We want a fixed-wing FPV airplane for people who are learning to fly: an electric motor glider with radio control that can take our small camera set. Our present planes are too fast for beginners, and the propeller breaks on the first bad landing. Plan on 20,000 a year. This is a cheap product and cost counts for a lot. We have our own lines and tool room, so tooling is fine wherever that volume pays for it. How you make things, and what you buy in, is up to you.

The camera set weighs 40 g, sticks on with its own pad and takes 7.4 V through a two-way JST RCY plug. It needs a clear view ahead. All up with the camera I want no more than 700 g and a stall at 8 m/s or slower, because it will be launched by hand and landed by nervous people. It should fly for 15 minutes of mixed flying on a 7.4 V pack, which is what our chargers suit. Beginners dive and then haul back on the stick, so the wing has to take an 8 g pull-up. Some help in keeping it level would be good too.

It lands on short grass and on tarmac, and the propeller mustn't touch either. It lives outdoors, in sun and on damp grass. With the wings off, the whole aircraft has to go into a carton of 1000 × 450 × 300 mm inside. The customer puts the wings on and changes the battery at the field with bare hands, no tools.

## Design

**What the brief asks of the wing**

At the 700 g limit and 8 m/s, with a lift coefficient of 1.0, the area must be 2 × 6.87 / (1.225 × 8²) = 0.175 m². I take 0.20 m², with a root chord of 181 mm and a span of 1200 mm. A one-piece wing laid along the carton stops near 950 mm. At equal area its induced drag is (1200/950)² = 1.6 times as high, and it shares the carton badly. So there are two panels that plug in.

The load cases are:
- Pull-up: 0.596 × 9.81 × 8 / 2 = 23 N on each wing. The camera adds 1.6 N, which the wing's own weight more than relieves.
- Full elevator at 20 m/s: ½ × 1.225 × 20² × 0.045 m² × 0.65 = 7 N on the tailplane.
- Hard landing, taken as 5 g with the camera: 31 N on the wheel, or 0.03 MPa in the foam over its 57 × 20 mm well.

**Where the propeller goes**

A nose propeller would stand in the camera's view. The nose is 62 mm above the ground and the propeller's radius is 70 mm, so its tips would reach 8 mm below the wheel. I put it behind a pylon over the wing, with its shaft at 177 mm. With the aircraft level, the tips then pass 107 mm above the ground and about 13 mm above the boom. The price is weight aft of the balance point: a steel bar of 55 × 25 × 6 mm, 65 g, goes under the battery bay.

**An airframe of bead foam**

Even a 1 mm ABS skin on both faces of the two wing panels would weigh 0.39 m² × 1 mm × 1.05 g/cm³ = 410 g. Solid bead foam (EPO) at 35 g/L needs about 1.35 L a wing, or 47 g. At 20,000 a year the steam moulds pay. The fuselage is two shells split on the centre plane, so one core forms every bay and duct in each shell. The flat wing underside takes spar, servo and leads from below, and a foam cover closes the spar's channel.

Control surfaces stay part of their mouldings. They bend on a crushed web 0.6 mm thick and 2 mm long between V grooves. At 25° its skin strains 0.3 × 0.436 / 2 = 6.5%. Separate surfaces would add hinges and gluing to every aircraft.

**Carrying the lift across the fuselage**

Each wing has a carbon tube 420 mm long, 8 mm outside and 6.1 mm inside, at the thickest point of the section. It slides over a 6 mm carbon rod. A glass-filled nylon block is moulded round both rods at 4° dihedral.
- Rod at the block's face: 23 N × 238 mm / 21.2 mm³ = 258 MPa, well within the 1000 MPa or so of pultruded carbon.
- Tube at the rod's tip: 23 N × 236 mm / 76 mm = 71 N on a 0.95 mm wall. Whether it splits must be worked out; a wrapping would help.
- Nylon round the rod: 6 × 5700 / (6 × 19.5²) = 15 MPa.
- Block at its middle: about 11 MPa.
- Foam beyond the tube's end: 5.6 N × 70 mm on an ellipse of 140 × 21 mm gives 0.06 MPa. A tube of 330 mm would leave 246 mm of bare foam instead of 156 mm, and 0.16 MPa, which is near where such foam starts to crush. This is still the foam's weakest point.

The root rib carries two latch prongs, an incidence pin and the servo plug, so one push makes every connection. I expect 30 to 45 N to free a wing. Ordinary bolts would need a tool.

**Power for fifteen minutes**

At 14,000 rpm the 140 mm propeller takes 0.07 × 1.225 × 233.3³ × 0.14⁵ = 59 W, or 0.040 N·m. The 2207 motor is rated at 0.045 N·m, so no gearbox is needed. With a thrust coefficient of 0.12 the static thrust is 3.1 N, half the weight with the camera. That is a gentle climb.

The pack holds 7.4 V × 2 Ah = 14.8 Wh. Fifteen minutes at a mean of 50 W takes 12.5 Wh. Full throttle draws about 90 W, or 12 A, through a 20 A speed controller and a plug good for 15 A.

**Four servos of one kind**

I assume a hinge-moment coefficient of 0.25 at 20 m/s. At the worse end of travel, a third of the servo's 0.18 N·m stall torque gives at the hinge:

| Surface | Needed | Available |
|---|---|---|
| Each aileron | 0.042 N·m | 0.06 × 11.3/10.3 = 0.066 N·m |
| Elevator | 0.032 N·m | 0.06 × 10.9/8.0 = 0.082 N·m |
| Rudder | 0.014 N·m | 0.082 N·m |

All four use the same 61 mm linkage of bent wire, snap clevis and nylon horn, so one set of tools serves them.

**Small pieces and how they are made**

Injection moulding suits the fittings at this volume. ABS does for most pieces that are glued into the foam, the wings' latches included. Nylon goes into canopy catch and peg, horns, wheel hub and skid, glass-filled nylon into motor mount, joiner block and propeller. ASA is for the cowl and fin foot, which see the sun. The propeller nut is turned aluminium. Carbon, servos, motor, speed controller, battery and plugs are bought.

**Battery, board and leads**

The pack lies on hook-and-loop tape against the solid foam of the nose, with 3 mm free on each side and a finger scallop. The canopy has a tongue in front and a snap peg behind, so it lifts off by hand. The camera's plug lies under it, and a closed edge would pinch the lead. So the canopy's mould forms a notch, 6 mm wide and 4 mm high, in its lower edge on the left. The receiver board carries a gyro to steady the aircraft. Cooling air enters under the nose, passes the speed controller and leaves through the pylon past the motor.

Leads for the wings end in sockets at the roots. Those for the tail run down the boom to sockets in the tail seat. The phase wires have enough slack to draw the speed controller to the hatch and unplug it.

**Building and mending it**

Wheel, joiner sleeve, tail seat with its carbon boom tube, motor on its mount and most leads are laid into the left shell. The right shell is glued on, then the cowl. The board goes in through the hatch. Two screws from below clamp tailplane and fin to the boom, so a broken tail is quickly changed. Joiner, wings, propeller, battery and canopy follow.

**Check against the brief**

- Mass: to be weighed. I estimate 596 g, and 636 g with the camera. Leads may add 20 g, so 656 g in all. The foam is about 5 L, so every 10 g/L of overcharged beads adds some 50 g; moulded weight must be controlled.
- Stall: to be checked in flight. I calculate 7.2 m/s at 656 g, but the lift coefficient of 1.0 is assumed.
- 8 g: to be tested. Rod and joiner hold with margin; the tube's wall is open. The foam outboard of the spar tube carries 0.06 MPa, about 0.4 of the stress at which it starts to crush.
- 15 minutes: to be tested. A mean of 50 W takes 84% of the pack, and the camera's draw has to fit within that.
- Camera: 40 g, clear view, plug and a way for its lead met. The canopy is curved there and rises about 16°; a flat seat for the pad must be added. The set moves the balance about 13 mm forward, from 30% of the chord to about 23%. That is stable but nose-heavy, and the trim must be tested.
- Carton: met. The aircraft without wings is 889 × 402 × 262 mm, in 1000 × 450 × 300 mm, and the wings, about 600 × 181 mm, stand on edge beside it.
- Wings and battery without tools: drawn so. The wings' 30 to 45 N and the canopy's 7 to 16 N must be tried by hand.
- Propeller clear of the ground: met, 85 mm with the tail down on its skid.
- Levelling help, sun and damp: to be tested. The gyro only damps gusts; to find level the board also needs an accelerometer, and against damp a lacquer. Neither is in the model yet.
- 20,000 a year: the processes suit it. Cost: not costed; it must be before release.

The trade-off I accept: changing the motor means cutting the pylon's glue line. Still open: the battery has no fuse, and its plug is the only isolation. The camera's lead needs a fuse of 3 A at most; the buyer must decide on the main lead. The tailplane is thin beside its servo and needs a load test, as the foam hinges need a life test.

design.py (build123d, millimetres) builds the pieces and their assembly, and ends with product, the parts list, where each made piece names the folder of its shop programs. Its other words: bodies: what moves as one, the first standing still; joins: how the copies of a body hold; joints: a tree, each at 0 in the pose drawn; flexible: thin and springy; loops: pins that close a linkage; cables: drawn only; order: each copy with the way it comes from, and how far; show: about six seconds of the product at work; limbs: a latch, tab or flap that bends as part of its piece; yearly: how many are made in a year; spec: the ratings, loads, sizes and flows of such a product; drives: what moves each axis; tools: tool points with their payload; balances: it walks, flies, swims or balances. Part 1 of 3:

FILE: design.py
import functools
import math
from bisect import bisect
from itertools import accumulate

from build123d import *


# The airframe is drawn in the aircraft's own frame: X aft from the nose (the station), Y to starboard, Z up from the bottom of the wheel.
AIRFRAME = Rot(0, 0, -90)
SIDES = (-1, 1)  # port, starboard

# Grams of beads to a cubic centimetre of a foam moulding: every mould is charged to these. The airframe is EPO, the tyre a denser EVA; both are listed as "foam"
EPO_DENSITY, TYRE_DENSITY = 0.035, 0.15

# Fuselage: station, keel, height of the widest line, top, half width, fullness below and above
HULL = [
    (0, 61, 62, 63, 1, 2, 2), (1, 57.5, 62, 66, 4.3, 2, 2), (4, 53, 62, 70.5, 8.2, 2.1, 2), (13, 46, 61, 78, 13.2, 2.3, 2.1),
    (36, 36.5, 61, 90.5, 19.7, 2.6, 2.3), (57, 31, 61, 100, 23.2, 2.8, 2.4), (113, 22.5, 63, 120, 28.4, 3, 2.6),
    (170, 18.5, 66, 134, 31.6, 3.1, 2.8), (230, 18.5, 72, 146, 33, 3.1, 3.1), (280, 21, 78, 154, 32.7, 3.1, 3.3),
    (350, 26.5, 80, 157, 31, 3, 3.3), (400, 31.5, 76, 155, 29.3, 2.9, 3.3), (433, 35.5, 70, 149, 27.5, 2.8, 3.2),
    (446, 37, 67, 134, 26.5, 2.8, 2.8), (453, 37.5, 65, 114, 26, 2.8, 2.4), (464, 39, 64, 97, 25, 2.8, 2.3),
    (485, 41, 63, 88, 23.3, 2.7, 2.4), (517, 44.5, 64, 85, 21.5, 2.6, 2.4), (560, 48, 65, 84, 19.5, 2.6, 2.4),
    (640, 53.5, 68, 85, 17, 2.6, 2.6), (700, 56, 71, 89, 16.3, 2.6, 3), (760, 57, 73, 90, 15.5, 2.6, 3.4),
    (825, 58, 74, 90, 14.6, 2.6, 3.4), (843, 61, 75, 89, 14, 2.6, 3.2), (850, 69, 77, 86, 11, 2.4, 2.6)]
SILL = [(26, 79.5), (60, 86.5), (130, 93), (205, 95), (226, 98), (240, 109), (251, 127), (264, 141), (274, 148.5)]  # canopy seam: station, height

# Motor cowl, rows as for the fuselage
COWL = [
    (354, 150, 160, 168, 5, 2, 2), (357, 144, 160, 174, 11, 2.2, 2), (366, 138, 160, 181, 17, 2.6, 2.2), (385, 134, 158, 187, 21.5, 3, 2.4),
    (412, 134, 160, 191, 23, 3, 2.4), (430, 142, 168, 194, 22.5, 2.6, 2.3), (445, 152, 175, 195, 21.5, 2.3, 2.2),
    (460, 157, 177, 195, 20, 2.1, 2.1), (469, 160, 177, 194, 17.5, 2, 2)]
RIDGE = [
    (362, 170, 182, 190, 2.5, 2, 2), (364, 170, 183, 194, 6, 2.4, 2.3), (371, 170, 185, 198, 9.5, 3, 2.6), (390, 170, 187, 202, 11.5, 3, 2.8),
    (425, 174, 189, 203, 11.5, 3, 2.8), (455, 180, 190, 201, 10, 3, 2.6), (469, 183, 190, 198, 8, 2.6, 2.4)]
SKIRT = [(345, 162), (366, 159), (414, 146), (430, 167), (444, 152), (444, 120), (345, 120)]  # cut from the cowl's lower edge
COWL_WALL, COWL_SECTIONS = 1.2, 48
COWL_INLET, COWL_INLET_W = (359, 367, 181, 191), 9  # lets air through the ridge to the motor
COWL_WINDOW_X, COWL_WINDOW_H = 449, 14  # the motor lies open on both sides
HEAD_TOP, HEAD_END, CRADLE = 184, 448, (433, 172.5)  # the pylon's foam under the cowl, and the corner that is cut from it

# Wing, in its own frame: X the station, Y along the span, Z up from the flat underside
WING_Z, DIHEDRAL = 116.5, 4
WING_ROOT, WING_KINK = 22.5, 440
WING_LE, WING_TE, TIP_TE = 260, 441, 433
WING_NOSE, WING_EDGE = 6.5, 2.6  # height of the nose; thickness of the trailing edge
FOIL_TOP = [(0.012, 0.25), (0.04, 0.47), (0.1, 0.74), (0.2, 0.94), (0.32, 1), (0.5, 0.88), (0.7, 0.58), (0.86, 0.28)]  # share of chord, share of rise
FOIL_LOW = [(0.012, 0.4), (0.04, 0.66), (0.1, 0.89), (0.22, 1)]
# Wing sections: span at the leading and the trailing edge, station of the leading edge, thickness
WING_ROWS = [(WING_ROOT, WING_ROOT, WING_LE, 22), (WING_KINK, WING_KINK, 265, 21), (568, 598, 300, 13)]
TIP_ROUND = 6
AILERON_HINGE, AILERON_Z, AILERON_IN, AILERON_OUT, AILERON_CORNER = 400, 5, 29, 438, 14

# Tailplane, in its own frame: X aft from the hinge, Y along the span, Z up from its middle
TAIL_HINGE, TAIL_Z, TAIL_T, TAIL_EDGE = 851, 83, 10, 3
TAIL_ROWS = [(0, -93), (15, -92), (146, -73), (188, -53)]  # span, leading edge
TAIL_TIP, ELEVATOR, ELEVATOR_OUTER, ELEVATOR_STEP = 201, 38, 29, (149, 156)

# Fin: station and height of its corners
FIN_Z = TAIL_Z + TAIL_T / 2
RUDDER_FOOT, RUDDER_SWEEP, FIN_T, FIN_TOP_T = 799, 9, 12, 8
FIN_LE, FIN_TOP_FRONT, FIN_TOP_REAR = (690, FIN_Z), (790, 250), (852, 262)
RUDDER_TE = [(852, 217), (856, 213), (849, 103), (RUDDER_FOOT, 93)]

# Foam hinges
WEB_T, WEB_LAND, GROOVE_ANGLE, END_SLOT = 0.6, 2, 16, 2  # the mould crushes the beads to a tough web, strained 6.5% at full throw

# Propeller and motor
MOTOR_Z, PROP_X, PROP_D, PROP_PITCH, PROP_HUB, PROP_HUB_L, PROP_BORE, PROP_ANGLE = 177, 476, 140, 114, 12, 7, 5.1, 15
BLADE = [(4, 7, 3.4, 0), (12, 9, 2.6, 0), (24, 12.5, 2.1, 0.4), (38, 14, 1.8, 1.4), (52, 12.5, 1.5, 2.8), (63, 9, 1.3, 4.1), (PROP_D / 2, 4.5, 1.2, 5)]  # radius, width, depth, rake
BLADE_EDGE, BLADE_STEEPEST = 0.85, 36  # blunt edges

MOTOR_D, MOTOR_H, MOTOR_BASE, MOTOR_FOOT, STATOR_D, STATOR_H = 27.9, 19.2, 24, 3.5, 22, 7  # 2207 outrunner
MOTOR_CROSS, SHAFT_D, SHAFT_PITCH, SHAFT_L, SHAFT_SEAT = 16, 5, 0.8, 13, 11  # four M3 on a 16 cross; the shaft's M5 is left-handed, so drag tightens the nut
MOTOR_X = PROP_X - PROP_HUB_L / 2 - MOTOR_H
MOUNT_D, MOUNT_L, MOUNT_WALL, MOUNT_FLOOR, MOUNT_FLAT, MOUNT_DRAFT, PHASE_R = 28, 26, 1.6, 2, 13.6, 0.6, 9.8
MOUNT_KEEL, MOUNT_KEEL_T = [(0, -13), (0, -15.5), (-10, -17), (-24, -33), (-45, -32), (-45, -18), (-25, -17), (-25, -13)], 2.1  # aft and up from the motor's foot; glued between the shells, it sets the thrust line
MOUNT_SCREW_Z, MOUNT_RIB_W, MOUNT_RIB_R, COWL_BOSS, COWL_BOSS_FLOOR = 15, 3.8, 7.1, 6.4, 2  # two screws tie the cowl to the mount
DUCT_SHELF = 163
BULLET_X, BULLET_D, BULLET_L, BULLET_FLOOR = 329, 3, 18, 40  # pairs of 2 mm bullets in their sleeves lie behind the speed controller
NUT_D, NUT_L, NUT_BARREL, NUT_THREAD, NUT_DRILLED, NUT_TIP, TOMMY_D, TOMMY_Z = 9, 19, 9, 7.5, 10, 3, 2, 14

# Wheel
WHEEL_X, WHEEL_D, WHEEL_W, HUB_D, HUB_WALL = 177, 50, 14, 32, 1.5
WELL_L, WELL_W, WELL_MOUTH, WELL_WALL = 57, 20, 18.4, 1.3
AXLE_D, AXLE_L, AXLE_BOSS = 3, 26, 6

# Rooms in each fuselage shell: outline in station and height, half width, corner radius
BAY_FRONT, BAY_FLOOR, BOARD_FLOOR, BOOM_TUBE_Z, BOOM_LEAD_Z = 51.5, 58, 36, 64, 73
ROOMS = [
    ([(BAY_FRONT, BAY_FLOOR), (165, BAY_FLOOR), (165, 104), (68, 104), (68, 80.5), (BAY_FRONT, 80.5)], 18, 1.5),  # battery bay
    ([(150, BAY_FLOOR), (208, BAY_FLOOR), (208, BOARD_FLOOR), (328, BOARD_FLOOR), (328, 106), (241, 106), (241, 122), (150, 122)], 21, 3),  # radio bay
    ([(198, 89), (238, 89), (238, 119), (198, 119)], 24.5, 2),  # step in the sill
    ([(338, 43), (420, 50), (420, 106), (338, 106)], 21, 9),
    ([(402, 114), (426, 116), (426, 140), (402, 140)], 13, 5),  # lightens the pylon
    ([(320, BULLET_FLOOR), (360, BULLET_FLOOR), (360, 94), (320, 94)], 10, 3),  # way through the bulkhead
    ([(331, 112), (342, 112), (342, 100), (394, 100), (394, 143), (405, DUCT_SHELF), (430, DUCT_SHELF), (430, 191), (401, 191), (401, 178), (372, 146), (331, 143)], 9, 3),  # pylon duct
    ([(414, BOOM_LEAD_Z - 3), (728, BOOM_LEAD_Z - 3), (728, BOOM_LEAD_Z + 3), (414, BOOM_LEAD_Z + 3)], 2.5, 2),  # lead channel
    ([(721, 63), (818, 63), (818, 77), (721, 77)], 6.5, 2),  # for the leads under the tail seat
    ([(138, 41), (147, 41), (160, 62), (146, 62)], 5, 2)]  # cooling air rises behind the battery
BOOM_CELLS = [(432, 47, 82, 16), (484, 52, 79, 13), (536, 56, 78, 11), (588, 59, 78, 10), (640, 60.5, 79, 8.5)]  # station, floor, roof, half width
BOOM_CELL_L = 40
SCALLOP_X, SCALLOP_D, SCALLOP_HALF = 132, 32, 24.5  # room for a finger on each side of the battery
INLET_D, INLET_Z, INLET_END = 9, 44, 143
DISH_X, DISH_Z, DISH_L, DISH_D = 20, 41, 28, 16  # the oval dish under the nose, in which the cooling air enters
SHELL_PEGS, PEG_L = [(95, 33, 8), (290, 128, 10), (434, 108, 10), (582, 55.5, 6), (690, 82, 6)], 5  # station, height, diameter
FOAM_DRAFT, GLUE = 2, 0.1
BOOM_TUBE_X, BOOM_TUBE_L, BOOM_TUBE_D, BOOM_TUBE_BORE = 425, 350, 5, 4  # its rear end is glued into the tail seat's keel
WEIGHT_X, WEIGHT_Z, WEIGHT = 35, 47.5, (55, 25, 6)  # a flat bar under the bay's floor, clear of the battery's way in a crash; it brings the balance to 30% of the chord

# Canopy fittings
TONGUE_AT, TONGUE_ANGLE, TONGUE_L, TONGUE_W, TONGUE_T = (25, 70.5), 30, 40, 8, 1.5
CATCH_X, CATCH_Z, CATCH_L, CATCH_W, CATCH_H, CATCH_JAW, CATCH_BARB = 260, 113, 9, 6.8, 18, 1.2, 0.6  # lets go at 7 to 16 N, so a pinch on the canopy's sides lifts it
CATCH_FLANGE, CATCH_FLANGE_T = 24, 1.8  # trapped in a slot of both shells
PEG_W, PEG_T, PEG_GRIP, PEG_TOP = 8.6, 2.2, 14, 34  # the canopy's peg, in heights above the catch's foot
PEG_TANG, PEG_KEYS, PEG_KEY_D = (19, 21, 30), [(-14, 25.7), (-7.5, 26.5), (-1, 28.5)], 3  # its tang in the canopy: reach ahead, lower edge, upper edge in front; holes that key the glue
NOTCH_X, NOTCH_W, NOTCH_TOP = 160, 6, 98  # in the canopy's lower edge to port, for the camera's lead

# Wing joint: all on one line along the root
ROOT_Z, SPAR_X, LATCH_X, PLUG_X, PIN_X = 10, 318, 343, 366, 380
RIB_X, RIB_HALF, RIB_T = (308, 387), (7.5, 4.4), 1.5
PIN_D, PIN_L, SOCKET_DEPTH, SOCKET_X, SOCKET_HALF = 6, 9, 9, (332, 389), 9.5
PRONG_W, PRONG_T, PRONG_HALF, PRONG_BARB, PRONG_NOSE, PRONG_RAMP = 7, 1.2, 3.5, 0.6, 3.5, 62
LATCH_OPENING, BARB_WINDOW = (14, 15), (7.8, 1.9)
SLEEVE_W, SLEEVE_H, SLEEVE_L, SLEEVE_WALL, SLEEVE_Z = 17, 20, 36.4, 1.2, 128.4
BLOCK_L, BLOCK_PLAY = 41.6, 0.35
BLOCK_CELL, BLOCK_WEB = (-3, 3, 2, 5.5), 3.6  # cored out between the fingers' roots
FINGER_ROOT, FINGER_T, FINGER_GAP, FINGER_BARB, FINGER_RAMP = 6, 1.1, 1.2, 1, 55  # two spring fingers click over the sleeve's ends and hold the joiner against 20 to 40 N
ROD_D, ROD_FROM, ROD_TO = 6, 2, 100
SPAR_D, SPAR_BORE, SPAR_L, SPAR_COLLAR = 8, 6.1, 420, 8
COVER_T, COVER_FRONT, COVER_FOOT, COVER_BAND, COVER_TAIL, WING_LEAD_X = 3.5, 311, (373, 44), (336, 195), 324, 331

# Three-pin plugs and sockets, 2.54 pitch with square pins of 0.64. They come on their leads, and go into their holders from behind as far as their collars.
PITCH, PIN_SIDE, PIN_OUT, PLUG_L, JACK_L, JACK_DEEP = 2.54, 0.64, 6, 4.5, 10.5, 6.5
KEY, COLLAR, COLLAR_T = 1, 0.45, 1  # a rib at the ground end lets each go in one way only
HOLDER_WALL, HOLDER_L, HOLDER_W = 1.2, 18, 11

# Tail joint
TAIL_SCREWS, RUDDER_PLUG_X, ELEVATOR_PLUG_X, TAIL_STEP = (780, 836), 733, 808, 757
SEAT_X, SEAT_W, SEAT_T, CUP_DEEP, CUP_D, POST_D, POST_PILOT, POST_THREAD = (724, 844), 16, 1.6, 7, 9.4, 6.2, 2.45, 12
SEAT_WALL, SEAT_DEEP, SEAT_TAPER = 1.1, 11, (800, 6)  # its side walls: depth under the tailplane, where they start to rise, and depth at the rear
KEEL_X, KEEL_W, KEEL_SLOT = (741, 776), 7.8, 5  # a hollow keel that sits on the boom tube
FOOT_X, FOOT_W, FOOT_CHEEK_END, FOOT_CHEEK_H, FOOT_CHEEK_T = (722, 843), 12, 792, 9, 1.4
FOOT_PEG_X, FOOT_PEG_L = 746, 8  # stands in the keel's slot, and keeps the fin's side load off the rudder's plug
LEAD_WINDOW, LEAD_LAND, LEAD_RAMP = (9, -2, 5.5), 1.2, 45  # over the elevator's plug, under the fin foot: length, port and starboard edge; the land and slope of its roof toward the servo
SKID, SKID_T = [(797, 63), (799, 57), (814, 49), (827, 48), (828, 57), (828, 63)], 2.5

# Micro servo, in its own frame: Z the output's axis, Z = 0 under the ears, the case's longer end at -X
SERVO_L, SERVO_W, SERVO_UP, SERVO_DOWN, SERVO_AXIS, SERVO_EARS, SERVO_EAR_T = 21.5, 11.6, 6, 14, 5.8, 29, 2
SERVO_COLLAR, SERVO_TOP, SERVO_LEAD_X = 11, 9.5, -13
SERVO_ROOF = 3.5  # foam over the tail servos
SPLINE_D, SPLINE_TEETH, SPLINE_TOP = 4.8, 21, 12.3
ARM_HUB, ARM_T, ARM_TOP, ARM_HOLES = 7, 1.5, 13.3, (9, 12)

# Linkage, in the frame of its hinge: X aft, Y along the hinge, the servo's side at -Z
LINK_L, WIRE_D, WIRE_R, WIRE_JOG, WIRE_TOE = 61, 1.4, 1.6, 4.8, 5
THREAD_D, THREAD_PITCH, THREAD_L = 1.6, 0.35, 10  # M1.6, rolled up from wire of its pitch diameter; the clevis is unsnapped and turned on it to trim the surface
HORN_HOLE_X, HORN_H, HORN_T, HORN_X, HORN_W, HORN_BASE_T, HORN_GRIP = 7, 11, 1.5, (4, 24), 11, 1.4, 5.6
HORN_SCREWS, HORN_BOSS, HORN_PLATE_X = [(11.5, 3.3), (20.5, -3.3)], 3.6, 8
CLEVIS_L, CLEVIS_SLOT, CLEVIS_W, CLEVIS_H, CLEVIS_NOSE, CLEVIS_PIN, CLEVIS_BEAD = 15, 9, 3.8, 4, 3.4, 1.5, 1.9  # M1.6 snap clevis
FOAM_BITE = 0.5  # screws draw horn plates and fin foot so far into the foam
SMALL_SCREW, SMALL_PILOT, SMALL_CLEAR = 1.7, 1.35, 1.9
AILERON_ROD_Y, ELEVATOR_ROD_Y, RUDDER_ROD_Y = 224, 40.5, -40

# Electrics
BATTERY_X, BATTERY, TAPE_X, TAPE = BAY_FRONT + 0.5, (90, 30, 19), 70, (70, 25, 1.5)  # the pack lies against the solid foam of the nose
ESC_X, ESC, ESC_TAPE = 272, (45, 24, 8), (30, 20, 1.5)
BALANCE_PLUG_AT = (172, 14.5)  # the battery's balance lead lies free in the bay
BOARD_X, BOARD_L, BOARD_W, BOARD_T, BOARD_CORNER = 238, 52, 36, 1.6, 2
TRAY_T, TRAY_POST = 1.2, 6
BOARD_POSTS = [(x, y) for x in (-10, 22.5) for y in (-14.5, 14.5)]
BOARD_HOLES = BOARD_POSTS[:2]  # the screws stand under the hatch; the rear edge slides under two hooks
HOOK_Y, HOOK_W, HOOK_T, HOOK_LIP = 8, 5, 1.5, 1.6
BOARD_Z = BOARD_FLOOR + TRAY_T + TRAY_POST
PORT_X, PORT_YS = -19.5, [6.9 * k for k in range(-2, 3)]  # left aileron, elevator, throttle, rudder, right aileron
XH_PITCH, XH_L, XH_W, XH_H, XH_OFFSET, XH_PLUG_TOP = 2.5, 9.9, 5.75, 7, 0.525, 9.8  # JST XH, three ways
AERIAL_AT = (24, 0)
XT30_X, XT30, CAMERA_PLUG_AT, CAMERA_PLUG = 176, (10, 10.2, 5.2), (176, -15), (13, 6, 3.6)  # XT30 and JST RCY plugs


def half_oval(x, keel, wide, top, half, below, above):
    """The starboard half of a body's section at station x, from keel to crown."""
    points = []
    for high, power, turns in ((keel - wide, below, range(200, -1, -1)), (top - wide, above, range(201))):
        fine = [Vector(x, half * abs(math.cos(k * math.pi / 400)) ** (2 / power) * (k < 200), wide + high * math.sin(k * math.pi / 400) ** (2 / power)) for k in turns]
        run = [0, *accumulate((b - a).length for a, b in zip(fine, fine[1:]))]
        spots = [(bisect(run, s := run[-1] * k / 8) - 1, s) for k in range(8)]
        points += [fine[i] + (fine[i + 1] - fine[i]) * ((s - run[i]) / (run[i + 1] - run[i])) for i, s in spots]
    points.append(Vector(x, 0, top))
    ways = [Vector(0, (points[1] - points[0]).length, 0), Vector(0, -(points[-1] - points[-2]).length, 0)]
    return Wire([Edge.make_spline(points, ways, parameters=list(range(17)), scale=False), Edge.make_line(points[-1], points[0])])


def even(rows, count):
    """Rows at even steps, closer at the nose, on curves that pass through the given ones and never overshoot them."""
    steps = [math.hypot(b[0] - a[0], max(abs(v - u) for u, v in zip(a[1:5], b[1:5]))) for a, b in zip(rows, rows[1:])]
    rates = [[(v - u) / h for u, v in zip(a, b)] for a, b, h in zip(rows, rows[1:], steps)]
    slopes = [rates[0], *([2 * p * q / (p + q) if p * q > 0 else 0 for p, q in zip(a, b)] for a, b in zip(rates, rates[1:])), rates[-1]]
    out = []
    for i in (0, 0.25, 0.55, 0.95, 1.45, *range(2, count)):
        s, k = i * sum(steps) / (count - 1), 0
        while k < len(steps) - 1 and s > steps[k]:
            s, k = s - steps[k], k + 1
        t, h = s / steps[k], steps[k]
        out.append([(1 + 2 * t) * (1 - t) ** 2 * a + t * (1 - t) ** 2 * h * p + t * t * (3 - 2 * t) * b + t * t * (t - 1) * h * q for a, b, p, q in zip(rows[k], rows[k + 1], slopes[k], slopes[k + 1])])
    return out


def half_body(rows, count, wall=0):
    """The starboard half of a smooth body; with wall, the room inside it, which is open at the rear."""
    if wall:
        rise = lambda k, i: (rows[min(k + 1, len(rows) - 1)][i] - rows[max(k - 1, 0)][i]) / (rows[min(k + 1, len(rows) - 1)][0] - rows[max(k - 1, 0)][0])
        inset = lambda k, i: wall * min(math.hypot(1, rise(k, i)), 1.4)
        shift = lambda k: wall if k in (0, len(rows) - 1) else wall / 2 * (k == 1)
        rows = [(r[0] + shift(k), r[1] + inset(k, 1), r[2], r[3] - inset(k, 3), r[4] - inset(k, 4), *r[5:]) for k, r in enumerate(rows)]
    return Solid.make_loft([half_oval(*row) for row in even(rows, count)])


@functools.cache
def hull():
    return half_body(HULL, 110)


def side_plane(y=0):
    """Sketches on it are in station and height; it faces to port."""
    return Plane.XZ.offset(-y)


def outline(points, radius=0):
    """A polygon, with round corners."""
    face = Face(Wire.make_polygon([(*p, 0) for p in points]))
    face = face if face.normal_at().Z > 0 else Face(Wire.make_polygon([(*p, 0) for p in points[::-1]]))
    return face.fillet_2d(radius, face.vertices()) if radius else face


def prism(face, plane, depth, draft=0):
    """The face laid on a plane and drawn out along its normal, narrowing by the draft."""
    edges = face.edges()
    if draft and len(edges) == 1:
        r = edges[0].radius
        return plane * Solid.make_cone(r, r - depth * math.tan(math.radians(draft)), depth, Plane(edges[0].arc_center))
    return plane * (Solid.extrude_taper(face, (0, 0, depth), draft) if draft else Solid.extrude(face, (0, 0, depth)))


@functools.cache
def above_sill():
    """All that lies over the canopy's seam."""
    (x0, z0), (x1, z1) = SILL[0], SILL[-1]
    seam = Edge.make_spline([Vector(*p) for p in SILL])
    rest = Wire.make_polygon([(x1, z1), (x1 + 12, z1 + 40), (x0 - 70, z1 + 40), (x0, z0)], close=False)  # blunt ends
    return prism(Face(Wire([seam, *rest.edges()])), side_plane(60), 120)


def wing_parting(x):
    """Height of the plane through the wing's nose and trailing edge."""
    return WING_NOSE + (WING_EDGE / 2 - WING_NOSE) * (x - WING_LE) / (WING_TE - WING_LE)


def aerofoil(y_front, y_rear, nose, thick, full=1, over=0, under=0):
    """A wing section. full under 1 flattens it toward its chord line; over and under widen it for the root recess."""
    front, rear = nose - max(over, under), WING_TE + max(over, under)

    def point(share, z):
        x = front + share * (rear - front)
        return Vector(x, y_front + share * (y_rear - y_front), wing_parting(x) + (z - wing_parting(x)) * full)

    level = lambda share: wing_parting(front) + (WING_EDGE + over - wing_parting(front)) * share
    top = [point(s, level(s) + rise * (thick + over - level(0.32))) for s, rise in FOIL_TOP] + [point(1, WING_EDGE + over)]
    low = [point(s, wing_parting(front) * (1 - drop) - under * drop) for s, drop in FOIL_LOW]
    tip, heel = point(0, wing_parting(front)), point(1, -under)
    spaced = lambda shares: [math.sqrt(s) for s in (0, *shares)]
    upper = Edge.make_spline([tip, *top], parameters=spaced([s for s, _ in FOIL_TOP] + [1]))
    lower = Edge.make_spline([tip, *low], parameters=spaced([s for s, _ in FOIL_LOW]))
    return Wire([upper, Edge.make_line(top[-1], heel), Edge.make_line(heel, low[-1]), lower])


ROUND_OFF = [(math.sin(math.radians(a)), math.cos(math.radians(a))) for a in (0, 20, 40, 60, 78)]  # a quarter circle, for tips


@functools.cache
def wing_skin():
    """The starboard wing with its raked, rounded tip and stepped trailing edge."""
    y_front, y_rear, nose, thick = WING_ROWS[-1]
    sweep = (nose - WING_ROWS[1][2]) / (y_front - WING_KINK)
    with BuildPart() as wing:
        add(Solid.make_loft([aerofoil(*row) for row in WING_ROWS], ruled=True))
        add(Solid.make_loft([aerofoil(y_front + TIP_ROUND * out, y_rear + TIP_ROUND * out, nose + TIP_ROUND * (out * sweep + 1 - full), thick, full) for out, full in ROUND_OFF]))
        with BuildSketch(Plane.XY.offset(-1)) as behind:
            add(outline([(WING_TE + 5, AILERON_OUT - AILERON_CORNER - 7), (WING_TE + 5, 620), (TIP_TE - 15, 620), (TIP_TE - 4, 601), (TIP_TE, 596), (TIP_TE, AILERON_OUT - 3)]))
        extrude(amount=30, mode=Mode.SUBTRACT)
    return wing.part


def plate_section(front, hinge, rear, thick, edge=TAIL_EDGE):
    """A tail section from the point front over hinge to rear: an elliptic nose, flat sides, and a tapered control surface."""
    front, hinge, rear = Vector(*front), Vector(*hinge), Vector(*rear)
    up, flat = Vector(0, 0, thick / 2), (hinge - front) * 0.3
    edges = []
    for side in SIDES:
        corners = [front + flat + up * side, hinge + up * side, rear + Vector(0, 0, side * edge / 2)]
        edges += [Edge.make_bezier(front, front + up * 0.6 * side, front + flat * 0.35 + up * side, corners[0]), Edge.make_line(*corners[:2]), Edge.make_line(*corners[1:])]
    return Wire([*edges, Edge.make_line(rear - Vector(0, 0, edge / 2), rear + Vector(0, 0, edge / 2))])


def straight(front, rear):
    """front, the point on the hinge line X = 0 between them, and rear."""
    return front, (0, front[1] + (rear[1] - front[1]) * front[0] / (front[0] - rear[0])), rear


@functools.cache
def tail_skin():
    (y_last, x_last), reach = TAIL_ROWS[-1], TAIL_T * 0.4
    with BuildPart() as tail:
        rows = [straight((x, y), (ELEVATOR, y if y < y_last else TAIL_TIP - reach + 1)) for y, x in TAIL_ROWS]
        add(Solid.make_loft([plate_section(*row, TAIL_T) for row in rows], ruled=True))
        tip = [(straight((x_last + reach * (out / 2 + 1 - full), y_last + reach * out), (ELEVATOR, TAIL_TIP - reach + 1 + reach * out)), full) for out, full in ROUND_OFF]
        add(Solid.make_loft([plate_section(*row, TAIL_T * full, TAIL_EDGE * full) for row, full in tip]))
        with BuildSketch():
            add(outline([(ELEVATOR + 4, ELEVATOR_STEP[0] - 3), (ELEVATOR + 4, TAIL_TIP + 5), (ELEVATOR_OUTER - 7, TAIL_TIP + 5), (ELEVATOR_OUTER, TAIL_TIP - 3), (ELEVATOR_OUTER, ELEVATOR_STEP[1])]))
        extrude(amount=TAIL_T, both=True, mode=Mode.SUBTRACT)
        mirror(about=Plane.XZ)
    return tail.part


# The fin's own frame: X aft, square to the rudder hinge, Y down the hinge, Z to starboard
FIN = Plane((RUDDER_FOOT, 0, FIN_Z), (math.cos(math.radians(RUDDER_SWEEP)), 0, -math.sin(math.radians(RUDDER_SWEEP))), (0, 1, 0))


def on_fin(x, z):
    return tuple(FIN.to_local_coords(Vector(x, 0, z)))[:2]


@functools.cache
def fin_skin():
    rear, reach = max(x for x, _ in RUDDER_TE) + 1, FIN_TOP_T / 2
    sweep = (FIN_TOP_FRONT[0] - FIN_LE[0]) / (FIN_TOP_FRONT[1] - FIN_LE[1])
    top = lambda out, full: plate_section(*straight(on_fin(FIN_TOP_FRONT[0] + reach * ((out - 1) * sweep + 1 - full), FIN_TOP_FRONT[1] + reach * (out - 1)), on_fin(rear, FIN_TOP_REAR[1] + reach * (out - 1))), FIN_TOP_T * full, TAIL_EDGE * full)
    with BuildPart() as fin:
        add(Solid.make_loft([plate_section(*straight(on_fin(*FIN_LE), on_fin(rear, FIN_Z)), FIN_T), top(0, 1)], ruled=True))
        add(Solid.make_loft([top(out, full) for out, full in ROUND_OFF]))
        with BuildSketch():
            add(outline([on_fin(*p) for p in [(FIN_TOP_REAR[0] - 5, FIN_TOP_REAR[1] + 3), (FIN_TOP_REAR[0], FIN_TOP_REAR[1] - 4), *RUDDER_TE, (RUDDER_FOOT - 1, FIN_Z - 5), (rear + 9, FIN_Z - 5), (rear + 9, FIN_TOP_REAR[1] + 9)]]))
        extrude(amount=FIN_T, both=True, mode=Mode.SUBTRACT)
    return fin.part


def blade_slope(radius):
    return min(PROP_PITCH / (2 * math.pi * radius), math.tan(math.radians(BLADE_STEEPEST)))


def blade_section(radius, width, depth, rake):
    """A blade's section: Z is the shaft, pointing aft; the leading edge lies at -Y, so it turns clockwise as seen from behind."""
    slope = blade_slope(radius)
    point = lambda y, z: Vector(radius, -y * width, z - y * width * slope - rake)
    back = Edge.make_bezier(point(0.5, -BLADE_EDGE / 2), point(0.4, -depth), point(-0.1, -depth * 0.75), point(-0.5, -BLADE_EDGE / 2))
    face = Edge.make_bezier(point(-0.5, BLADE_EDGE / 2), point(-0.1, depth * 0.4), point(0.4, depth * 0.45), point(0.5, BLADE_EDGE / 2))
    return Wire([back, Edge.make_line(back @ 1, face @ 0), face, Edge.make_line(face @ 1, back @ 0)])


def wing_frame(side):
    return Pos(0, 0, WING_Z) * Rot(side * DIHEDRAL, 0, 0)


TAIL = Pos(TAIL_HINGE, 0, TAIL_Z)


def slab(x0, x1, y0, y1, radius=0):
    return outline([(x0, y0), (x1, y0), (x1, y1), (x0, y1)], radius)


def disc(x, y, d):
    return Face(Wire.make_circle(d / 2, Plane((x, y, 0))))


def up_from(z):
    return Plane.XY.offset(z)


def column(face, z0, z1, draft=0):
    """The face drawn from height z0 to z1, up or down, narrowing by the draft."""
    if z1 > z0:
        return prism(face, up_from(z0), z1 - z0, draft)
    return prism(face, up_from(-z0), z0 - z1, draft).mirror(Plane.XY)


def seam_pocket(face, half, draft=FOAM_DRAFT):
    """A pocket in the starboard shell, open to the centre plane; the face is in station and height."""
    return prism(face, side_plane(1), half + 1, draft).mirror(Plane.XZ)


def rod(start, way, d, length):
    return Solid.make_cylinder(d / 2, length, Plane(start, z_dir=way))


def pin_row(x, grow=0):
    """Outline of a holder round a three-pin plug or socket."""
    return slab(x - 1.5 * PITCH - KEY - grow, x + 1.5 * PITCH + grow, -PITCH / 2 - grow, PITCH / 2 + grow, 0.75 * grow)


def keyed_row(x, grow=0):
    """Outline of a three-pin plug or socket, with its key."""
    end, side, key = 1.5 * PITCH + grow, PITCH / 2 + grow, KEY / 2 + grow
    half = [(x + end, side), (x - end, side), (x - end, key), (x - end - KEY, key)]
    return outline(half + [(a, -b) for a, b in half[::-1]])


def root_frame(side):
    """The wing joint's face: X the station, Z inboard."""
    return wing_frame(side) * Pos(0, side * WING_ROOT, ROOT_Z) * Rot(side * 90, 0, 0)


class Linkage:
    """Where a servo, its rod and its horn lie. out: the way along the hinge that the servo's output points."""

    def __init__(self, surface, hinge, out, seat, axis_z, arm, long_end):
        self.surface, self.hinge, self.out, self.seat, self.arm = surface, Pos(*hinge), out, seat, arm
        drop = axis_z - arm + seat + HORN_H
        x = HORN_HOLE_X - math.sqrt(LINK_L**2 - drop**2)
        rod_z, slope = ARM_TOP - ARM_T / 2 - WIRE_JOG / 2, math.degrees(math.asin(drop / LINK_L))
        frame = surface * self.hinge
        self.axis = Pos(x, -out * rod_z, axis_z)
        self.long_end = long_end
        self.servo = frame * self.axis * Plane((0, 0, 0), (-long_end, 0, 0), (0, out, 0)).location
        self.crank = frame * self.axis * Plane((0, 0, 0), (0, 0, -1), (0, out, 0)).location
        self.rod = frame * Pos(x, out * WIRE_JOG / 2, axis_z - arm) * Rot(0, slope, 0) * Rot(90 - 90 * out, 0, 0)
        self.clevis = frame * Pos(HORN_HOLE_X, 0, -seat - HORN_H) * Rot(0, slope, 0)
        self.horn = frame * Pos(0, 0, -seat)

    def servo_angle(self, deflection):
        """How far the servo turns to swing its surface so far."""
        x, _, z = Vector(HORN_HOLE_X, 0, -self.seat - HORN_H).rotate(Axis.Y, deflection) - self.axis.position
        reach = math.hypot(x, z)
        return round(math.degrees(math.atan2(-x, -z) + math.acos((reach**2 + self.arm**2 - LINK_L**2) / (2 * self.arm * reach))), 1)

    def servo_pockets(self):
        """The foam's pockets for the servo's case, ears and arm."""
        x, y, z = self.axis.position
        span = lambda a, b: sorted(y + self.out * v for v in (a, b))
        along = lambda grow: sorted(x + self.long_end * v for v in (-SERVO_AXIS - grow, SERVO_L - SERVO_AXIS + grow))
        floor = z + SERVO_W / 2
        faces = [(slab(*along(0.5), *span(-SERVO_DOWN - 0.5, SERVO_TOP + 0.5)), floor), (slab(*along((SERVO_EARS - SERVO_L) / 2 + 0.5), *span(-0.5, SERVO_EAR_T + 0.5)), floor),
                 (slab(x - 9.5, x + 9.5, *span(SERVO_TOP, ARM_TOP + 2.6), 1.5), z + ARM_HUB / 2 + 1)]
        return [self.hinge * column(face, -9, top, 1) for face, top in faces]

    def horn_pockets(self, hand=1):
        """The seat of the horn with its two holes, and the seat of the back plate; hand is -1 for a piece that is mirrored afterwards."""
        seat, back = (slab(x - 1, HORN_X[1] + 1, -HORN_W / 2 - 1, HORN_W / 2 + 1, 2) for x in (HORN_X[0], HORN_PLATE_X))
        holes = [column(disc(x, hand * y, HORN_BOSS + 0.5), -self.seat - 1, HORN_GRIP - self.seat + 1, 1) for x, y in HORN_SCREWS]
        return [self.hinge * s for s in (column(seat, -9, -self.seat, 3), *holes)], [self.hinge * column(back, 9, HORN_GRIP + FOAM_BITE - self.seat, 3)]


TAIL_SERVO_Z = TAIL_T / 2 - SERVO_ROOF - SERVO_W / 2
LINKAGES = {
    "left aileron": Linkage(wing_frame(-1), (AILERON_HINGE, -AILERON_ROD_Y, AILERON_Z), -1, AILERON_Z, 0.2, ARM_HOLES[1], -1),
    "right aileron": Linkage(wing_frame(1), (AILERON_HINGE, AILERON_ROD_Y, AILERON_Z), 1, AILERON_Z, 0.2, ARM_HOLES[1], -1),
    "elevator": Linkage(TAIL, (0, ELEVATOR_ROD_Y, 0), 1, HORN_GRIP / 2, TAIL_SERVO_Z, ARM_HOLES[0], 1),
    "rudder": Linkage(FIN.location, (0, RUDDER_ROD_Y, 0), -1, HORN_GRIP / 2, TAIL_SERVO_Z, ARM_HOLES[0], -1)}


def hinge_groove(x, z, y0, y1, way):
    """One of the two V grooves that leave a hinge's web, above (1) or below (-1) it."""
    flare = WEB_LAND / 2 + 9 * math.tan(math.radians(GROOVE_ANGLE))
    low, high = z + way * WEB_T / 2, z + way * (WEB_T / 2 + 9)
    return prism(outline([(x - WEB_LAND / 2, low), (x + WEB_LAND / 2, low), (x + flare, high), (x - flare, high)]), side_plane(y1), y1 - y0)


# ---------------------------------------------------------------- fuselage and canopy

def well_outline(inset=0, mouth=WELL_MOUTH - WHEEL_D / 2):
    """The wheel well from the side, about the axle."""
    r = WELL_L / 2 - inset
    return Face(Wire([Edge.make_three_point_arc((r, 0), (0, r), (-r, 0)), *Wire.make_polygon([(-r, 0), (-r, mouth), (r, mouth), (r, 0)], close=False).edges()]))


def along_tongue(along, over):
    return tuple(Vector(*TONGUE_AT) + Vector(along, over).rotate(Axis.Z, TONGUE_ANGLE))[:2]


@functools.cache
def shell_skin():
    """The starboard shell from outside: hull and pylon head, less canopy, wing recess and tail seats."""
    y, flare = WING_ROOT, 15
    recess = Solid.make_loft([aerofoil(y, y, WING_LE, WING_ROWS[0][3], over=0.3, under=0.3), aerofoil(y + flare, y + flare, WING_LE, WING_ROWS[0][3], over=0.6, under=1.6)], ruled=True)
    with BuildPart() as head:
        add(half_body(COWL, COWL_SECTIONS, COWL_WALL + GLUE))
        split(bisect_by=Plane.YZ.offset(HEAD_END), keep=Keep.BOTTOM)
        split(bisect_by=up_from(HEAD_TOP), keep=Keep.BOTTOM)
    with BuildPart() as skin:
        add(hull())
        add(head.part)
        add([above_sill(), wing_frame(1) * recess], mode=Mode.SUBTRACT)
        with BuildSketch(side_plane(30)):
            add(outline([(FIN_LE[0] - 25, FIN_Z), (TAIL_STEP, FIN_Z), (TAIL_STEP, FIN_Z - TAIL_T), (860, FIN_Z - TAIL_T), (860, 99), (FIN_LE[0] - 25, 99)]))
        extrude(amount=40, mode=Mode.SUBTRACT)
    return skin.part


def nose_dish():
    with BuildPart() as dish:
        with BuildSketch(Plane((DISH_X, 0, DISH_Z), (1, 0, 0), (0, 0, -1))):
            Ellipse(DISH_L / 2, DISH_D / 2)
            split(bisect_by=Plane.XZ)
        revolve(axis=Axis((0, 0, DISH_Z), (1, 0, 0)))
    return dish.part


def well_pocket():
    pocket = seam_pocket(Pos(WHEEL_X, WHEEL_D / 2) * well_outline(-GLUE, -12), WELL_W / 2, 1)
    return pocket.fillet(2.9, pocket.faces().sort_by(Axis.Y)[-1].edges().sort_by(Axis.Z)[1:])


def seat_side(grow=0):
    """The tail seat from the side: Z = 0 is the tailplane's underside."""
    (front, rear), (rise, end), step = SEAT_X, SEAT_TAPER, TAIL_STEP - 0.3
    top = [(rear + grow, TAIL_T + 4), (front - grow, TAIL_T + 4)] if grow else [(rear, 0), (step, 0), (step - 0.6, TAIL_T), (front, TAIL_T)]
    return [(front - grow, -SEAT_DEEP - grow), (rise, -SEAT_DEEP - grow), (rear + grow, -end - grow), *top]


def mount_keel(grow=0):
    """The motor mount's keel, in the motor's frame."""
    side = outline(MOUNT_KEEL)
    side = Face(side.outer_wire().offset_2d(grow, Kind.INTERSECTION)) if grow else side
    thick = column(slab(-MOUNT_KEEL_T / 2 - grow, MOUNT_KEEL_T / 2 + grow, -40, 0), 0, -50, MOUNT_DRAFT)
    return prism(side, Plane((2, 0, 0), (0, 0, 1), (-1, 0, 0)), 4) & thick


def shell_pockets(side):
    """All that the core forms in a shell, as it lies to starboard."""
    top, (weight_l, weight_w, weight_t) = FIN_Z - TAIL_T, WEIGHT
    rooms = [seam_pocket(outline(points, radius), half) for points, half, radius in ROOMS]
    rooms += [seam_pocket(slab(x, x + BOOM_CELL_L, floor, roof, 5), half) for x, floor, roof, half in BOOM_CELLS]
    rooms += [column(disc(SCALLOP_X, SCALLOP_HALF - SCALLOP_D / 2, SCALLOP_D), BAY_FLOOR + 4, 100)]
    wheel = [well_pocket(), seam_pocket(disc(WHEEL_X, WHEEL_D / 2, AXLE_BOSS + 1.6), AXLE_L / 2 + 1.5)]
    nose = [nose_dish(), rod((DISH_X, 0, INLET_Z), (1, 0, 0), INLET_D, INLET_END - DISH_X),
            seam_pocket(slab(WEIGHT_X - 0.4, WEIGHT_X + weight_l + 0.4, WEIGHT_Z - 0.25, WEIGHT_Z + weight_t + 0.25), weight_w / 2, 1),
            seam_pocket(outline([along_tongue(-2, -2.5), along_tongue(32, -0.8), along_tongue(13, 12), along_tongue(8, TONGUE_T + 1.2), along_tongue(-2, TONGUE_T + 0.3)]), TONGUE_W / 2 + 0.4),
            seam_pocket(slab(CATCH_X - CATCH_L / 2 - 0.3, CATCH_X + CATCH_L / 2 + 0.3, CATCH_Z - 0.15, CATCH_Z + CATCH_FLANGE_T + 0.15), CATCH_FLANGE / 2 + GLUE, 0.5),
            seam_pocket(slab(CATCH_X - CATCH_L / 2 - 1, CATCH_X + CATCH_L / 2 + 1, CATCH_Z + 1, CATCH_Z + 6), CATCH_W / 2 + 0.3),
            seam_pocket(slab(CATCH_X - 22, CATCH_X + CATCH_L / 2 + 2, CATCH_Z + 5, CATCH_Z + 40, 1.5), CATCH_W / 2 + 1.6)]
    openings = [slab(LATCH_X - LATCH_OPENING[0] / 2, LATCH_X + LATCH_OPENING[0] / 2, -LATCH_OPENING[1] / 2, LATCH_OPENING[1] / 2, 2), pin_row(PLUG_X, HOLDER_WALL + 1.2), disc(PIN_X, 0, PIN_D + 4.9)]
    wing = [root_frame(1) * column(face, SOCKET_DEPTH + 1, -1, DIHEDRAL + 0.5) for face in openings]
    wing += [root_frame(1) * column(slab(SOCKET_X[0] - 1.5, SOCKET_X[1] + 1.5, -SOCKET_HALF - 1.2, SOCKET_HALF + 1.2, 3), SOCKET_DEPTH + 8, SOCKET_DEPTH, DIHEDRAL + 0.5),
             seam_pocket(slab(SPAR_X - SLEEVE_W / 2 - GLUE, SPAR_X + SLEEVE_W / 2 + GLUE, SLEEVE_Z - SLEEVE_H / 2 - GLUE, SLEEVE_Z + SLEEVE_H / 2 + GLUE), WING_ROOT + 1, 0.5)]
    motor = [MOTOR * column(disc(0, 0, MOUNT_D + GLUE), 0, -MOUNT_L - GLUE, MOUNT_DRAFT), MOTOR * mount_keel(GLUE),
             seam_pocket(slab(CRADLE[0], HEAD_END + 5, CRADLE[1], HEAD_TOP + 5), 24)]
    tail = [rod((BOOM_TUBE_X - 1, 0, BOOM_TUBE_Z), (1, 0, 0), BOOM_TUBE_D + GLUE, BOOM_TUBE_L + 2),
            seam_pocket(Pos(0, top) * outline(seat_side(0.2)), SEAT_W / 2, 0),
            seam_pocket(slab(SKID[0][0] - 0.3, SKID[-1][0] + 0.3, 50, SKID[0][1] + 0.2), SKID_T / 2),
            rod((TAIL_SCREWS[1], 0, top - CUP_DEEP - SEAT_T - 0.3), (0, 0, 1), CUP_D + 0.4, CUP_DEEP + 1), *(rod((x, 0, 50), (0, 0, 1), 6.2, 20) for x in TAIL_SCREWS)]
    sockets = [seam_pocket(disc(x, z, d + 0.4), PEG_L + 0.5, 5) for x, z, d in SHELL_PEGS if side < 0]
    return rooms + wheel + nose + wing + motor + tail + sockets


def shell_pegs():
    return [prism(disc(x, z, d), side_plane(), PEG_L, 5) for x, z, d in SHELL_PEGS]


def make_fuselage_right():
    with BuildPart() as shell:
        add(shell_skin())
        add(shell_pockets(1), mode=Mode.SUBTRACT)
        add(shell_pegs())
    return shell.part


def make_fuselage_left():
    with BuildPart() as shell:
        add(shell_skin())
        add(shell_pockets(-1), mode=Mode.SUBTRACT)
        mirror(about=Plane.XZ, mode=Mode.REPLACE)
    return shell.part


def peg_tang(grow=0):
    """The peg's flat part, aft and up from the catch's foot."""
    (reach, low, high), w = PEG_TANG, PEG_W / 2 + grow
    return outline([(w, PEG_GRIP), (w, PEG_TOP + grow), (-w, PEG_TOP + grow), (-reach - grow, high + grow), (-reach - grow, low - 9 * grow), (-w, low - 9 * grow), (-w, PEG_GRIP)])


def canopy_pockets():
    """The hollow over the bay, the slots for tongue and peg, and the notch for the camera's lead."""
    (x0, z0), (x1, z1), (reach, low, _) = along_tongue(19, TONGUE_T), along_tongue(TONGUE_L + 1, TONGUE_T), PEG_TANG
    hollow = Solid.make_loft([Wire.make_ellipse(rise, half, Plane((x, 0, 88), (0, 0, 1), (1, 0, 0))) for x, half, rise in [(92, 12, 14), (160, 20, 33), (228, 21, 46)]])
    return [hollow, prism(outline([(x0, z0), (x1, z1), (x1 + 0.5, 78), (x0, 78)]), side_plane(TONGUE_W / 2 + GLUE), TONGUE_W + 2 * GLUE),
            prism(Pos(CATCH_X, CATCH_Z) * peg_tang(2 * GLUE), side_plane((PEG_T + GLUE) / 2), PEG_T + GLUE),
            column(slab(CATCH_X - reach - 2, CATCH_X + PEG_W / 2, -3.5, 3.5), CATCH_Z - 12, CATCH_Z + low - 1, FOAM_DRAFT),
            column(slab(NOTCH_X - NOTCH_W / 2, NOTCH_X + NOTCH_W / 2, -40, -16), NOTCH_TOP - 6, NOTCH_TOP, FOAM_DRAFT)]


def make_canopy():
    with BuildPart() as canopy:
        add(hull())
        add(above_sill(), mode=Mode.INTERSECT)
        mirror(about=Plane.XZ)
        add(canopy_pockets(), mode=Mode.SUBTRACT)
    return canopy.part


def make_canopy_tongue():
    with BuildPart() as tongue:
        with BuildSketch():
            add(slab(0, TONGUE_L, -TONGUE_W / 2, TONGUE_W / 2, 2.5))
            with Locations((TONGUE_L - 4, 0), (TONGUE_L - 9, 0)):
                Circle(1.25, mode=Mode.SUBTRACT)  # keys for the glue
        extrude(amount=TONGUE_T)
    return tongue.part


def make_canopy_peg():
    """A blade with a bead and a keyed tang, in the catch's frame: Y up, Z along the fuselage."""
    t, y, bead = PEG_T / 2, PEG_GRIP, CATCH_BARB + GLUE
    with BuildPart() as peg:
        with BuildSketch():
            half = [(t, y), (t, y - 0.4), (t + bead, y - 0.4 - bead), (t + bead, y - 1.8), (0.6, y - 5)]
            add(outline(half + [(-a, b) for a, b in half[::-1]]))
        extrude(amount=PEG_W / 2, both=True)
        with BuildSketch(Plane((0, 0, 0), (0, 0, 1), (-1, 0, 0))):
            add(peg_tang())
            add([disc(*at, PEG_KEY_D) for at in PEG_KEYS], mode=Mode.SUBTRACT)
        extrude(amount=t, both=True)
    return peg.part


def make_canopy_catch():
    """Two spring jaws on a flange, which close over the peg's bead with backs of 45 degrees."""
    outer, inner, y, foot = CATCH_W / 2, CATCH_W / 2 - CATCH_JAW, PEG_GRIP, CATCH_FLANGE_T
    tip = PEG_T / 2 + GLUE
    with BuildPart() as catch:
        with BuildSketch():
            half = [(CATCH_FLANGE / 2, 0), (CATCH_FLANGE / 2, foot), (outer + 0.3, foot), (outer, foot + 0.3), (outer, CATCH_H), (inner, CATCH_H),
                    (tip, y + 0.8), (tip, y - 0.4), (inner, y - 0.4 - inner + tip), (inner, foot + 0.6), (inner - 0.6, foot)]
            add(outline(half + [(-a, b) for a, b in half[::-1]]))
        extrude(amount=CATCH_L / 2, both=True, taper=0.5)
    return catch.part


def make_nose_weight():
    return strip(WEIGHT)


def tube(outside, bore, length):
    with BuildPart() as part:
        with BuildSketch():
            Circle(outside / 2)
            Circle(bore / 2, mode=Mode.SUBTRACT)
        extrude(amount=length)
    return part.part


def make_boom_tube():
    return tube(BOOM_TUBE_D, BOOM_TUBE_BORE, BOOM_TUBE_L)


# ---------------------------------------------------------------- wheel

def well_room():
    room = column(well_outline(WELL_WALL, -12), 0, WELL_W / 2 - WELL_WALL, 1)
    return room.fillet(1.7, room.faces().sort_by(Axis.Z)[-1].edges().filter_by(lambda e: e.center().Y > -11))


def make_wheel_well():
    """One of two like halves: Z along the axle, Y up."""
    with BuildPart() as well:
        add(column(well_outline(), 0, WELL_W / 2, 1))
        fillet(well.faces().sort_by(Axis.Z)[-1].edges().sort_by(Axis.Y)[1:], 3)
        add(well_room(), mode=Mode.SUBTRACT)
        add(column(disc(0, 0, AXLE_BOSS), WELL_W / 2, AXLE_L / 2 + 1.3, 1))
        fillet(well.edges().filter_by(GeomType.CIRCLE).filter_by(lambda e: e.radius < AXLE_BOSS and e.is_closed).sort_by(Axis.Z)[0], 0.4)
        add(column(disc(0, 0, AXLE_D + 0.15), 0, AXLE_L / 2 + 0.1), mode=Mode.SUBTRACT)
        add(column(disc(0, 0, AXLE_D + 1), WELL_W / 2 - WELL_WALL, WELL_W / 2 - WELL_WALL + 0.5, 45), mode=Mode.SUBTRACT)
    return well.part


def make_wheel_hub():
    bore, rim, side, end = AXLE_D / 2 + 0.1, HUB_D / 2, WHEEL_W / 2 - 0.5, WELL_W / 2 - WELL_WALL - 0.4
    half = [(bore, 0), (bore, end - 0.3), (bore + 0.3, end), (bore + HUB_WALL, end), (bore + HUB_WALL + 0.2, HUB_WALL / 2), (rim - HUB_WALL - 0.1, HUB_WALL / 2), (rim - HUB_WALL + 0.1, side), (rim - 0.1, side), (rim, 0)]
    with BuildPart() as hub:
        with BuildSketch(Plane.XZ) as section:
            add(outline(half[1:] + [(r, -z) for r, z in half[-2:0:-1]]))
            fillet([v for v in section.sketch_local.vertices() if math.isclose(abs(v.Y), HUB_WALL / 2)], 0.6)
        revolve(axis=Axis.Z)
    return hub.part


def make_tyre():
    with BuildPart() as tyre:
        with BuildSketch(Plane.XZ) as section:
            add(slab(HUB_D / 2 + 0.02, WHEEL_D / 2, -WHEEL_W / 2, WHEEL_W / 2))
            fillet(section.vertices().group_by(Axis.X)[-1], 6)
            fillet(section.vertices().group_by(Axis.X)[0], 1)
        revolve(axis=Axis.Z)
    return tyre.part


def dowel(d, length):
    with BuildPart() as pin:
        Cylinder(d / 2, length, align=(Align.CENTER, Align.CENTER, Align.MIN))
        chamfer(pin.edges().filter_by(GeomType.CIRCLE), d / 10)
    return pin.part


def make_axle():
    return dowel(AXLE_D, AXLE_L)

# ---------------------------------------------------------------- wings

def cover_outline(grow=0):
    (foot_x, foot_y), (band_x, band_y), y0, y1 = COVER_FOOT, COVER_BAND, WING_ROOT + RIB_T, WING_ROOT + RIB_T + SPAR_L + 6
    g = grow
    return outline([(COVER_FRONT - g, y0 - 9 * g), (foot_x + g, y0 - 9 * g), (foot_x + g, foot_y + g), (band_x + g, foot_y + g), (band_x + g, band_y + g), (COVER_TAIL + g, band_y + g), (COVER_TAIL + g, y1 + g), (COVER_FRONT - g, y1 + g)], 2)


def wing_pockets(side):
    """What the lower and the upper half of the mould form in a wing, as it lies to starboard."""
    link, y0 = LINKAGES["right aileron"], WING_ROOT + RIB_T
    under, over = link.horn_pockets(side)
    channel = lambda d, length: [rod((SPAR_X, y0 - 1, ROOT_Z), (0, 1, 0), d, length + 1), column(slab(SPAR_X - d / 2, SPAR_X + d / 2, y0 - 1, y0 + length), -1, ROOT_Z)]
    lead = outline([(WING_LEAD_X - 3.5, y0 - 1), (COVER_FOOT[0] - 1, y0 - 1), (COVER_FOOT[0] - 1, COVER_FOOT[1] - 3), (WING_LEAD_X + 3.5, COVER_FOOT[1] - 3), (WING_LEAD_X + 3.5, COVER_BAND[1] + 7), (WING_LEAD_X - 3.5, COVER_BAND[1] + 7)], 2)
    slots = [column(slab(AILERON_HINGE - 1, WING_TE + 3, y - END_SLOT / 2 - 0.4, y + END_SLOT / 2 + 0.4), -1, 14, 3) for y in (AILERON_IN, AILERON_OUT)]
    notch = column(slab(RIB_X[0] - 1, RIB_X[1] + 1, WING_ROOT - 2, y0), -1, 24)
    under += [*link.servo_pockets(), column(cover_outline(GLUE), -1, COVER_T), *channel(SPAR_D + GLUE, SPAR_L + 1), *channel(SPAR_D + 3.4, SPAR_COLLAR + 0.5), column(lead, -1, ROOT_Z + 3, 1), notch, *slots]
    return under + [hinge_groove(AILERON_HINGE, AILERON_Z, AILERON_IN, AILERON_OUT, -1)], over + [hinge_groove(AILERON_HINGE, AILERON_Z, AILERON_IN, AILERON_OUT, 1)]


def make_wing_right():
    under, over = wing_pockets(1)
    with BuildPart() as wing:
        add(wing_skin())
        add(under + over, mode=Mode.SUBTRACT)
    return wing.part


def make_wing_left():
    under, over = wing_pockets(-1)
    with BuildPart() as wing:
        add(wing_skin())
        add(under + over, mode=Mode.SUBTRACT)
        mirror(about=Plane.XZ, mode=Mode.REPLACE)
    return wing.part


def make_spar_cover_right():
    with BuildPart() as cover:
        with BuildSketch():
            add(cover_outline())
        extrude(amount=COVER_T)
        with BuildSketch(up_from(COVER_T)):
            add(slab(SPAR_X - SPAR_D / 2 + 0.2, SPAR_X + SPAR_D / 2 - 0.2, WING_ROOT + RIB_T + SPAR_COLLAR + 2, WING_ROOT + RIB_T + SPAR_L, 1))  # bears on the spar
        extrude(amount=ROOT_Z - SPAR_D / 2 - COVER_T, taper=3)
    return cover.part


def make_spar_cover_left():
    with BuildPart() as cover:
        add(make_spar_cover_right())
        mirror(about=Plane.XZ, mode=Mode.REPLACE)
    return cover.part


def make_wing_spar():
    return tube(SPAR_D, SPAR_BORE, SPAR_L)


# The outside of a latch prong, from its root to the crest of its barb; the barb's back is a steep ramp, so a pull of 30 to 45 N frees the wing
PRONG_BACK = [(PRONG_HALF - 0.1, 0), (PRONG_HALF, SOCKET_DEPTH + RIB_T + 0.15), (PRONG_HALF + PRONG_BARB, SOCKET_DEPTH + RIB_T + 0.15 + PRONG_BARB / math.tan(math.radians(PRONG_RAMP)))]


def rib_lead_in():
    return column(disc(SPAR_X, 0, ROD_D + 1.3), 0, -0.5, 45)


def make_root_rib():
    """Z points inboard; the rib is the same either way up, and serves both wings."""
    back = PRONG_BACK[1][1]
    prong = [(PRONG_HALF - PRONG_T - 0.4, 0), *PRONG_BACK, (PRONG_HALF + PRONG_BARB - 0.02, back + 1), (PRONG_HALF - 0.5, back + PRONG_NOSE), (PRONG_HALF - PRONG_T, back + PRONG_NOSE)]
    with BuildPart() as rib:
        with BuildSketch(Plane.YZ.offset(LATCH_X)):
            add([outline([(way * y, z) for y, z in prong]) for way in SIDES])
        extrude(amount=PRONG_W / 2, both=True)
        add(column(slab(LATCH_X - PRONG_W / 2, LATCH_X + PRONG_W / 2, -9, 9), 0, back + PRONG_NOSE, 0.6), mode=Mode.INTERSECT)
        with BuildSketch():
            add(outline([(RIB_X[0], -RIB_HALF[0]), (LATCH_X + 7, -RIB_HALF[0]), (RIB_X[1], -RIB_HALF[1]), (RIB_X[1], RIB_HALF[1]), (LATCH_X + 7, RIB_HALF[0]), (RIB_X[0], RIB_HALF[0])], 3))
            add([slab(LATCH_X - BARB_WINDOW[0] / 2, LATCH_X + BARB_WINDOW[0] / 2, *sorted(way * (PRONG_BACK[0][0] + y) for y in (0, BARB_WINDOW[1]))) for way in SIDES], mode=Mode.SUBTRACT)
        extrude(amount=-RIB_T)
        add([column(disc(SPAR_X, 0, SPAR_D + 3), -RIB_T, -RIB_T - SPAR_COLLAR, 0.6), column(pin_row(PLUG_X, HOLDER_WALL), -RIB_T, -PLUG_L), column(disc(PIN_X, 0, PIN_D), 0, PIN_L, 0.5)])
        chamfer(rib.edges().filter_by(GeomType.CIRCLE).group_by(Axis.Z)[-1], 0.8)
        add([column(disc(SPAR_X, 0, SPAR_D + 0.25), -RIB_T - SPAR_COLLAR, -RIB_T, 0.6), column(disc(SPAR_X, 0, ROD_D + 0.3), -RIB_T, 0), rib_lead_in(),
             column(keyed_row(PLUG_X, GLUE + 0.04), -PLUG_L, 0, 0.5), column(disc(PIN_X, 0, PIN_D - 2.6), -RIB_T, PIN_L - 1.6, 0.6)], mode=Mode.SUBTRACT)
    return rib.part


def make_wing_socket():
    """Takes the root rib's latch, plug and pin; the same either way up."""
    deep, back = SOCKET_DEPTH, SOCKET_DEPTH + RIB_T
    window = slab(LATCH_X - PRONG_W / 2 - 0.4, LATCH_X + PRONG_W / 2 + 0.4, -PRONG_HALF - 0.05, PRONG_HALF + 0.05)
    with BuildPart() as socket:
        with BuildSketch(up_from(deep)):
            add(slab(*SOCKET_X, -SOCKET_HALF, SOCKET_HALF, 3))
            add(window, mode=Mode.SUBTRACT)
        extrude(amount=RIB_T)
        chamfer(socket.faces().sort_by(Axis.Z)[0].inner_wires()[0].edges(), 0.5)
        add([column(pin_row(PLUG_X, HOLDER_WALL + 0.2), deep, 0, 0.6), column(disc(PIN_X, 0, PIN_D + 3), deep, 0, 0.6)])
        add([column(keyed_row(PLUG_X, GLUE + 0.09), 0, back, 0.5),
             column(disc(PIN_X, 0, PIN_D + 0.25), 0, back, 0.5), column(disc(PIN_X, 0, PIN_D + 1.2), 0, 0.6, 45)], mode=Mode.SUBTRACT)
    return socket.part


def make_joiner_sleeve():
    """Z runs across the fuselage."""
    w, h = SLEEVE_W / 2, SLEEVE_H / 2
    with BuildPart() as sleeve:
        add(column(slab(-w, w, -h, h, 1.5), 0, SLEEVE_L / 2, 0.5))
        add(column(slab(-w + SLEEVE_WALL, w - SLEEVE_WALL, -h + SLEEVE_WALL, h - SLEEVE_WALL, 0.6), SLEEVE_L / 2, 0, 0.5), mode=Mode.SUBTRACT)
        mirror(about=Plane.XY)
    return sleeve.part


JOINER = Plane((SPAR_X, 0, SLEEVE_Z), (0, 1, 0), (1, 0, 0)).location  # X to starboard, Y up, Z aft


def joiner_rod_frame(side):
    """Z along the rod, from its inner end."""
    return wing_frame(side) * Pos(SPAR_X, side * ROD_FROM, ROOT_Z) * Rot(-side * 90, 0, 0)


def joiner_rods():
    """Both rods, as they lie in the block's mould."""
    return [JOINER.inverse() * joiner_rod_frame(side) * make_joiner_rod() for side in SIDES]


BLOCK_TOP = SLEEVE_H / 2 - SLEEVE_WALL - BLOCK_PLAY


def make_joiner_block():
    """Moulded over the inner ends of both rods, which it encloses all round; its top is two spring fingers."""
    x, y, z, barb = BLOCK_L / 2, BLOCK_TOP, SLEEVE_W / 2 - SLEEVE_WALL - BLOCK_PLAY, SLEEVE_L / 2 - GLUE
    crest, under = barb + FINGER_BARB / math.tan(math.radians(FINGER_RAMP)), y - FINGER_T
    half = [(x - 1, -y), (x, 1 - y), (x, under - FINGER_GAP), (FINGER_ROOT, under - FINGER_GAP), (FINGER_ROOT - 0.4, under - FINGER_GAP / 2), (FINGER_ROOT, under), (x, under),
            (x, y), (crest + 0.3, y + FINGER_BARB), (crest, y + FINGER_BARB), (barb, y)]
    with BuildPart() as block:
        add(column(outline(half + [(-a, b) for a, b in half[::-1]]), 0, z, 0.5))
        add(column(slab(*BLOCK_CELL, 1), z, BLOCK_WEB / 2, 1), mode=Mode.SUBTRACT)
        mirror(about=Plane.XY)
        add(joiner_rods(), mode=Mode.SUBTRACT)
    return block.part
